**Kick-off: channel nut for the solar mounting rail**

Our roof installers need a nut that anchors module clamps in our aluminium rail. Each mid clamp and each end clamp takes one. Plan for 500,000 a year.

**Rail.** The slot is 28.4 mm wide and the channel behind it 35 mm. The lip undersides slope down toward the slot at 30°, and their edges are rounded to 0.8 mm. From the lips' lowest edge it is 6 mm up to the rail's top face and 7 mm down to the channel floor. The slot and both rail ends are open during installation. The nut must slide by hand and stay below the top face, where module frames rest. Tightening must not spread the rail.

**Clamp set.** The bolt is stainless, 5/16-18 UNC, tightened dry to 20.3 N·m from above with one socket. It can sit 25 mm from a rail end, and the nut must stay wholly inside. A bonding bar 2.3 mm thick runs parallel to the rail, 9.3 mm to one side of the bolt axis. Its lower edge must locate on the nut and touch it electrically.

**Loads.** The nut must not strip at the rated torque. The UL 2703 uplift test is 2.15 kPa. Modules are 2 m², held at four points, and neighbours share a mid clamp. We want a factor of 1.5 on yield under uplift.

**Earthing.** The nut is in the earth path behind a 20 A fuse. Frame to rail may measure 0.1 ohm at most.

**Life and handling.** It spends 25 years outdoors in rain. A box of 200 goes up a ladder, so keep each nut under 35 g.

**Our shop.** We are a small metal-parts shop. We can fund one dedicated forming tool. There is one machining centre with one operator, good for 1,800 hours a year.

## Design

**What the bolt does to the nut**

Two loads matter, and the installer's wrench is the larger. A dry bolt with a nut factor of 0.2 pulls 20.3 / (0.2 × 0.00794) = 12,800 N. For wind, a mid clamp carries a quarter of each of two modules, which is 1 m², so the test load is 2,150 N. In a tight joint that uplift mostly relieves the clamped faces and adds little to the bolt's pull. I therefore size the nut on tightening and check uplift alone afterwards.

The nut is a short beam across the slot. The bolt pulls up in the middle and the lips hold down both edges, 6,400 N each. The section through the hole will be the critical one, because the hole removes metal where the bending is greatest.

**Getting into the rail and staying square**

A nut that drops through the slot and turns a quarter could be fitted anywhere along the rail. To pass a 28.4 mm slot it can be only about 28 mm long once turned, before its corners are cut back to let it swing. With the section I arrive at below, the hole section would then see about 405 MPa. A rectangular section in metal of 240 MPa yield gives way right through at 1.5 × 240 = 360 MPa, so that nut folds. The rail ends are open, so I feed the nut in from the end and let it be longer.

The next choice is the section. A flat plate under the lips has 7 mm of depth, say 6.5 mm once it can slide. At my final length its hole section would reach about 340 MPa, close to folding. It would also touch only the rounded lip edges and do nothing to hold the rail together.

So I use the height between the lips as well. A raised land 28 mm wide stands in the slot, with a flange under each lip. The land adds depth for the beam and thread for the bolt, and it stops rotation. With 0.4 mm of play over 41.3 mm of length, the nut turns about half a degree before its long sides catch. The rated torque then needs only about 20,300 / 41 = 500 N at the corners. Lying on the channel floor, the land still reaches 1.9 mm up between the lips.

**Flanges that pull the lips inward**

The flange tops rise outward at 30°, matching the lips. Seated on that slope, the nut pushes each lip up and inward, which works against spreading. Overall width is 34 mm, which leaves 1 mm of total play in the channel, more than in the slot. The land therefore always guides.

The root radius is 0.6 mm, smaller than the lip's 0.8 mm, so the lip seats on the slope and not in the corner. The ridge has the same radius and its crown is 4.7 mm above the base. The flange is 3.8 mm thick at its thinnest.

The worst bearing place is the ridge crown, 16.4 mm from the bolt axis, toward which the load moves if a rail's lips come out flatter than 30°. The flange's highest nominal stress is then just inside the thinnest point, where the flange is 4.0 mm thick and the lever 2.2 mm: 6,400 × 2.2 / (41.3 × 4.0² / 6) = 128 MPa.

**Length, height and material**

Overall height is 8.9 mm. A relief 0.8 mm deep under the middle leaves 8.1 mm at the hole. Each half of the thread pulls, on average, 7.94 / π = 2.53 mm from the axis, so the lever is 16.4 − 2.53 = 13.87 mm and the moment 88,800 N·mm. At 41.3 mm length the section modulus is (41.3 − 7.94) × 8.1² / 6 = 365 mm³, and the nominal stress is 243 MPa. At 30 mm length it would be 368 MPa, past the folding point.

Steel is the obvious strong material. Over the same footprint, though, 35 g of steel is only 3.3 mm thick. That is little more than two threads, and bending would exceed 1,300 MPa. I choose aluminium 6061-T6, with a least yield of 240 MPa. It also matches the rail, so no second metal sits against the lips.

The thread runs the full 8.1 mm, 5.7 turns, with no countersink, so every turn bears. At the tolerance limits about 72% of the thread cylinder is metal: π × 7.69 × 8.1 × 0.72 = 140 mm². The shear stress is 12,800 / 140 = 91 MPa, against a shear yield of about 139 MPa.

**A seat for the bonding bar**

A groove runs the full length, centred 9.3 mm to one side of the hole. It narrows from 2.4 mm at the mouth to 2 mm at the floor, over 1.7 mm of depth. The 2.3 mm bar enters past rounded edges and wedges between the walls about 0.4 mm down. If the groove comes out 0.15 mm too wide, the bar simply catches lower, at about 1.1 mm. That is what the taper and the depth are for.

The nut stays bare. An anodic film would insulate the groove, the thread and the flanges together.

**One profile, cut short**

Everything except the hole is constant along the rail, so the one forming tool should be an extrusion die. Milling from bar would need angled passes along both sides, a groove and a relief, all on the machine that has to make the hole. A die casting would need little machining, but common casting alloys yield near 160 MPa, and 243 MPa would fold them.

Extrusion asks for rounded corners: 0.4 mm in the groove, 0.6 mm on the body and 1 mm in the relief. The groove is shallower than it is wide, so the die's tongue is stubby and strong.

A carbide saw cuts several bars at once, leaving square ends. Machine time allows 1,800 × 3,600 / 500,000 = 13 s a nut, including loading. I therefore load eight blanks in a row of soft-jaw nests, drill 6.5 mm and tap through in the same set-up. The drill enters on flat metal, 4.5 mm clear of the groove's rounded edge, and leaves through the flat floor of the relief. Any exit burr there stays above the feet, so the nut still lies flat. Tumbling takes the burrs off the ends and the hole, and a wash finishes the part.

There are no bought parts, and the nut needs no assembly. On the roof, the bolt goes through the clamp and is started from the grooved face. The set slides in from the rail end to the module frame and is tightened there. The groove is on one side only, so the nut must go in with it under the bar.

**Check against the brief**

- **Slides by hand:** met at nominal size, with 0.4 mm of play in the slot. Not shown at the limits: the width tolerances of land and slot must together stay below that play, and are still to be set. Each extrusion lot needs trying in a rail sample.
- **Below the rail top:** met. Seated, the land stands about 4.8 mm above the lips' lowest edge, against 6 mm.
- **Inside the rail end:** met. Half the length is 20.7 mm, against 25 mm.
- **Rail not spread:** to be tested. The slopes pull inward, but lips that come out flatter than 30° get less of that pull.
- **Bolt thread:** met, 5/16-18 UNC.
- **No stripping at 20.3 N·m:** met by calculation, with a factor of 139 / 91 = 1.5 on shear yield. A torque test in the real rail is still needed before release.
- **Uplift, factor 1.5:** missed with the bolt tight. Uplift alone puts 243 × 2,150 / 12,800 = 41 MPa on the hole section, a factor of 5.9. But tightening already holds 243 MPa there, and 240 / 243 is a factor of only 0.99.
- **Bonding bar seat and 0.1 ohm at 20 A:** to be tested. The metal itself adds only microohms; the contacts decide it.
- **25 years outdoors:** to be tested, especially around the stainless bolt.
- **Mass:** met. 260 mm² × 41.3 mm, less the hole, is 10,340 mm³, or 28 g.
- **Volume:** met on estimate. Drilling and tapping take 4.5 s a nut and loading about 3 s, some 1,050 hours a year.

The weak spot is the hole. At 243 MPa nominal there is no margin on first yield, and the rim yields at the first tightening. I estimate a lasting bow of 0.01 mm, still to be tested. The skin of the flange root radius probably yields too, at an estimated peak of 290 MPa. The groove lies on the stretched face, with 145 MPa nominal at its floor; the peak in its 0.4 mm corners has still to be worked out.

Filling the relief would bring the hole section down to about 202 MPa for 1.1 g more, at the cost of 0.6 tonnes of metal a year and the clear hole exit. That is still a factor of only 1.2, so before release the relief must go and the nut must grow as well. Solid, 46 mm long and 9.5 mm high, it would see about 155 MPa and weigh 34.5 g. Neither change is in the model yet.

The rating holds only for a dry bolt. With grease and a nut factor of 0.15, the same torque pulls 17,000 N and leaves a larger lasting bow. Bolt length matters as well: a seated nut leaves about 3.7 mm between the end of the thread and the channel floor.

design.py (build123d, millimetres) builds the pieces and their assembly, and ends with product, the parts list, where each made piece names the folder of its shop programs. Its other words: bodies: what moves as one, the first standing still; order: each copy with the way it comes from, and how far; stands: false if it is held, hung or bolted down; mounted: what a wall, door or bench holds; part_of: the larger machine; carries: the load of its use; yearly: how many are made in a year; spec: the ratings, loads, sizes and flows of such a product; tools: tool points with their payload.

FILE: design.py
"""Solar rail channel nut: a length of aluminium extrusion with one tapped hole."""
from math import radians, tan

from build123d import *


LENGTH = 41.3  # 1 5/8 in
WIDTH = 34
HEIGHT = 8.9
LAND_WIDTH = 28
FLANGE_ROOT = 3.4  # foot of the slope; the root radius makes the flange 3.8 thick at its thinnest
FLANGE_SLOPE = 30  # the rail's lips bear on it and are drawn inward, so they cannot spread
EDGE_R = 0.6
FLANGE_R = 0.6  # ridge and root

# Top groove, seat for a bonding bar
GROOVE_MOUTH = 2.4
GROOVE_FLOOR = 2
GROOVE_DEPTH = 1.7
GROOVE_X = -9.3
GROOVE_R = 0.4

# Underside relief
RELIEF_WIDTH = 13  # across its floor
RELIEF_DEPTH = 0.8  # leaves one diameter of thread
RELIEF_SLOPE = 45
RELIEF_R = 1

# Thread for the clamp bolt: 5/16-18 UNC-2B, ASME B1.1
THREAD = "5/16-18 UNC"
THREAD_D = 7.94
PITCH = IN / 18

# Loads, in newtons
BOLT_PULL = 12800  # a dry bolt at the rated 20.3 N m, nut factor 0.2
WIND_UPLIFT = 2150  # on one mid clamp at the test load of 2.15 kPa


def section():
    """The section as it leaves the extrusion die, from corners (x, z, radius)."""
    ridge = FLANGE_ROOT + (WIDTH - LAND_WIDTH) / 2 * tan(radians(FLANGE_SLOPE))
    foot = RELIEF_WIDTH / 2 + RELIEF_DEPTH / tan(radians(RELIEF_SLOPE))
    right = [
        (RELIEF_WIDTH / 2, RELIEF_DEPTH, RELIEF_R),
        (foot, 0, RELIEF_R),
        (WIDTH / 2, 0, EDGE_R),
        (WIDTH / 2, ridge, FLANGE_R),
        (LAND_WIDTH / 2, FLANGE_ROOT, FLANGE_R),
        (LAND_WIDTH / 2, HEIGHT, EDGE_R),
    ]
    groove = [
        (GROOVE_X + GROOVE_MOUTH / 2, HEIGHT, GROOVE_R),
        (GROOVE_X + GROOVE_FLOOR / 2, HEIGHT - GROOVE_DEPTH, GROOVE_R),
        (GROOVE_X - GROOVE_FLOOR / 2, HEIGHT - GROOVE_DEPTH, GROOVE_R),
        (GROOVE_X - GROOVE_MOUTH / 2, HEIGHT, GROOVE_R),
    ]
    left = [(-x, z, radius) for x, z, radius in reversed(right)]
    corners = right + groove + left
    with BuildSketch() as profile:
        Polygon(*[(x, z) for x, z, _ in corners], align=None)
        for x, z, radius in corners:
            fillet(profile.vertices().sort_by_distance((x, z))[0], radius)
    return profile.face()


def make_channel_nut():
    with BuildPart() as nut:
        with BuildSketch(Plane.XZ):
            add(section())
        extrude(amount=LENGTH / 2, both=True)
        # Tapped right through, with no countersink, so that every turn bears
        with Locations((0, 0, HEIGHT)):
            Hole(THREAD_D / 2)
    return nut.part


if __name__ == "__main__":
    channel_nut = make_channel_nut()
    assembly = Compound(children=[
        Location((0, 0, 0)) * channel_nut,  # Channel nut-1
    ])

product = {
    "name": "Solar rail channel nut",
    "yearly": 500000,
    "part_of": "solar module mounting rail and clamp",
    "pieces": {
        # Left bare: it lies in the earth path, and an anodic film would insulate
        "Channel nut": {
            "folder": "channel_nut", "material": "aluminium 6061-T6", "finish": "aluminium",
            "threads": [{"male": False, "d": THREAD_D, "pitch": PITCH,
                         "from": [0, 0, HEIGHT], "to": [0, 0, RELIEF_DEPTH]}],
        },
    },
    "bodies": {"nut": ["Channel nut-1"]},
    "order": [{"put": ["Channel nut-1"]}],
    "stands": False,
    "mounted": ["Channel nut-1"],  # the rail holds only its flanges, and it slides until bolted
    # The first tightening yields the rim of the hole and leaves a bow of 0.01 mm
    "carries": [{"on": ["Channel nut-1"], "newtons": BOLT_PULL, "way": [0, 0, 1]}],
    "spec": {
        "size": [WIDTH, LENGTH, HEIGHT],
        "grams": 28,
        "mates": [["Channel nut-1", THREAD], ["Channel nut-1", "solar rail channel"]],
        "swap": {"pull": [0, -1, 0], "grip": "Channel nut-1", "release": "clamp bolt",
                 "live": False, "tools": True},
        "amps": 20,  # series fuse of the earth path
        "watts_lost": 0,
        "loads": [{"on": "Channel nut-1", "newtons": pull, "way": [0, 0, 1], "at": [0, 0, HEIGHT / 2]}
                  for pull in (BOLT_PULL, WIND_UPLIFT)],
    },
}
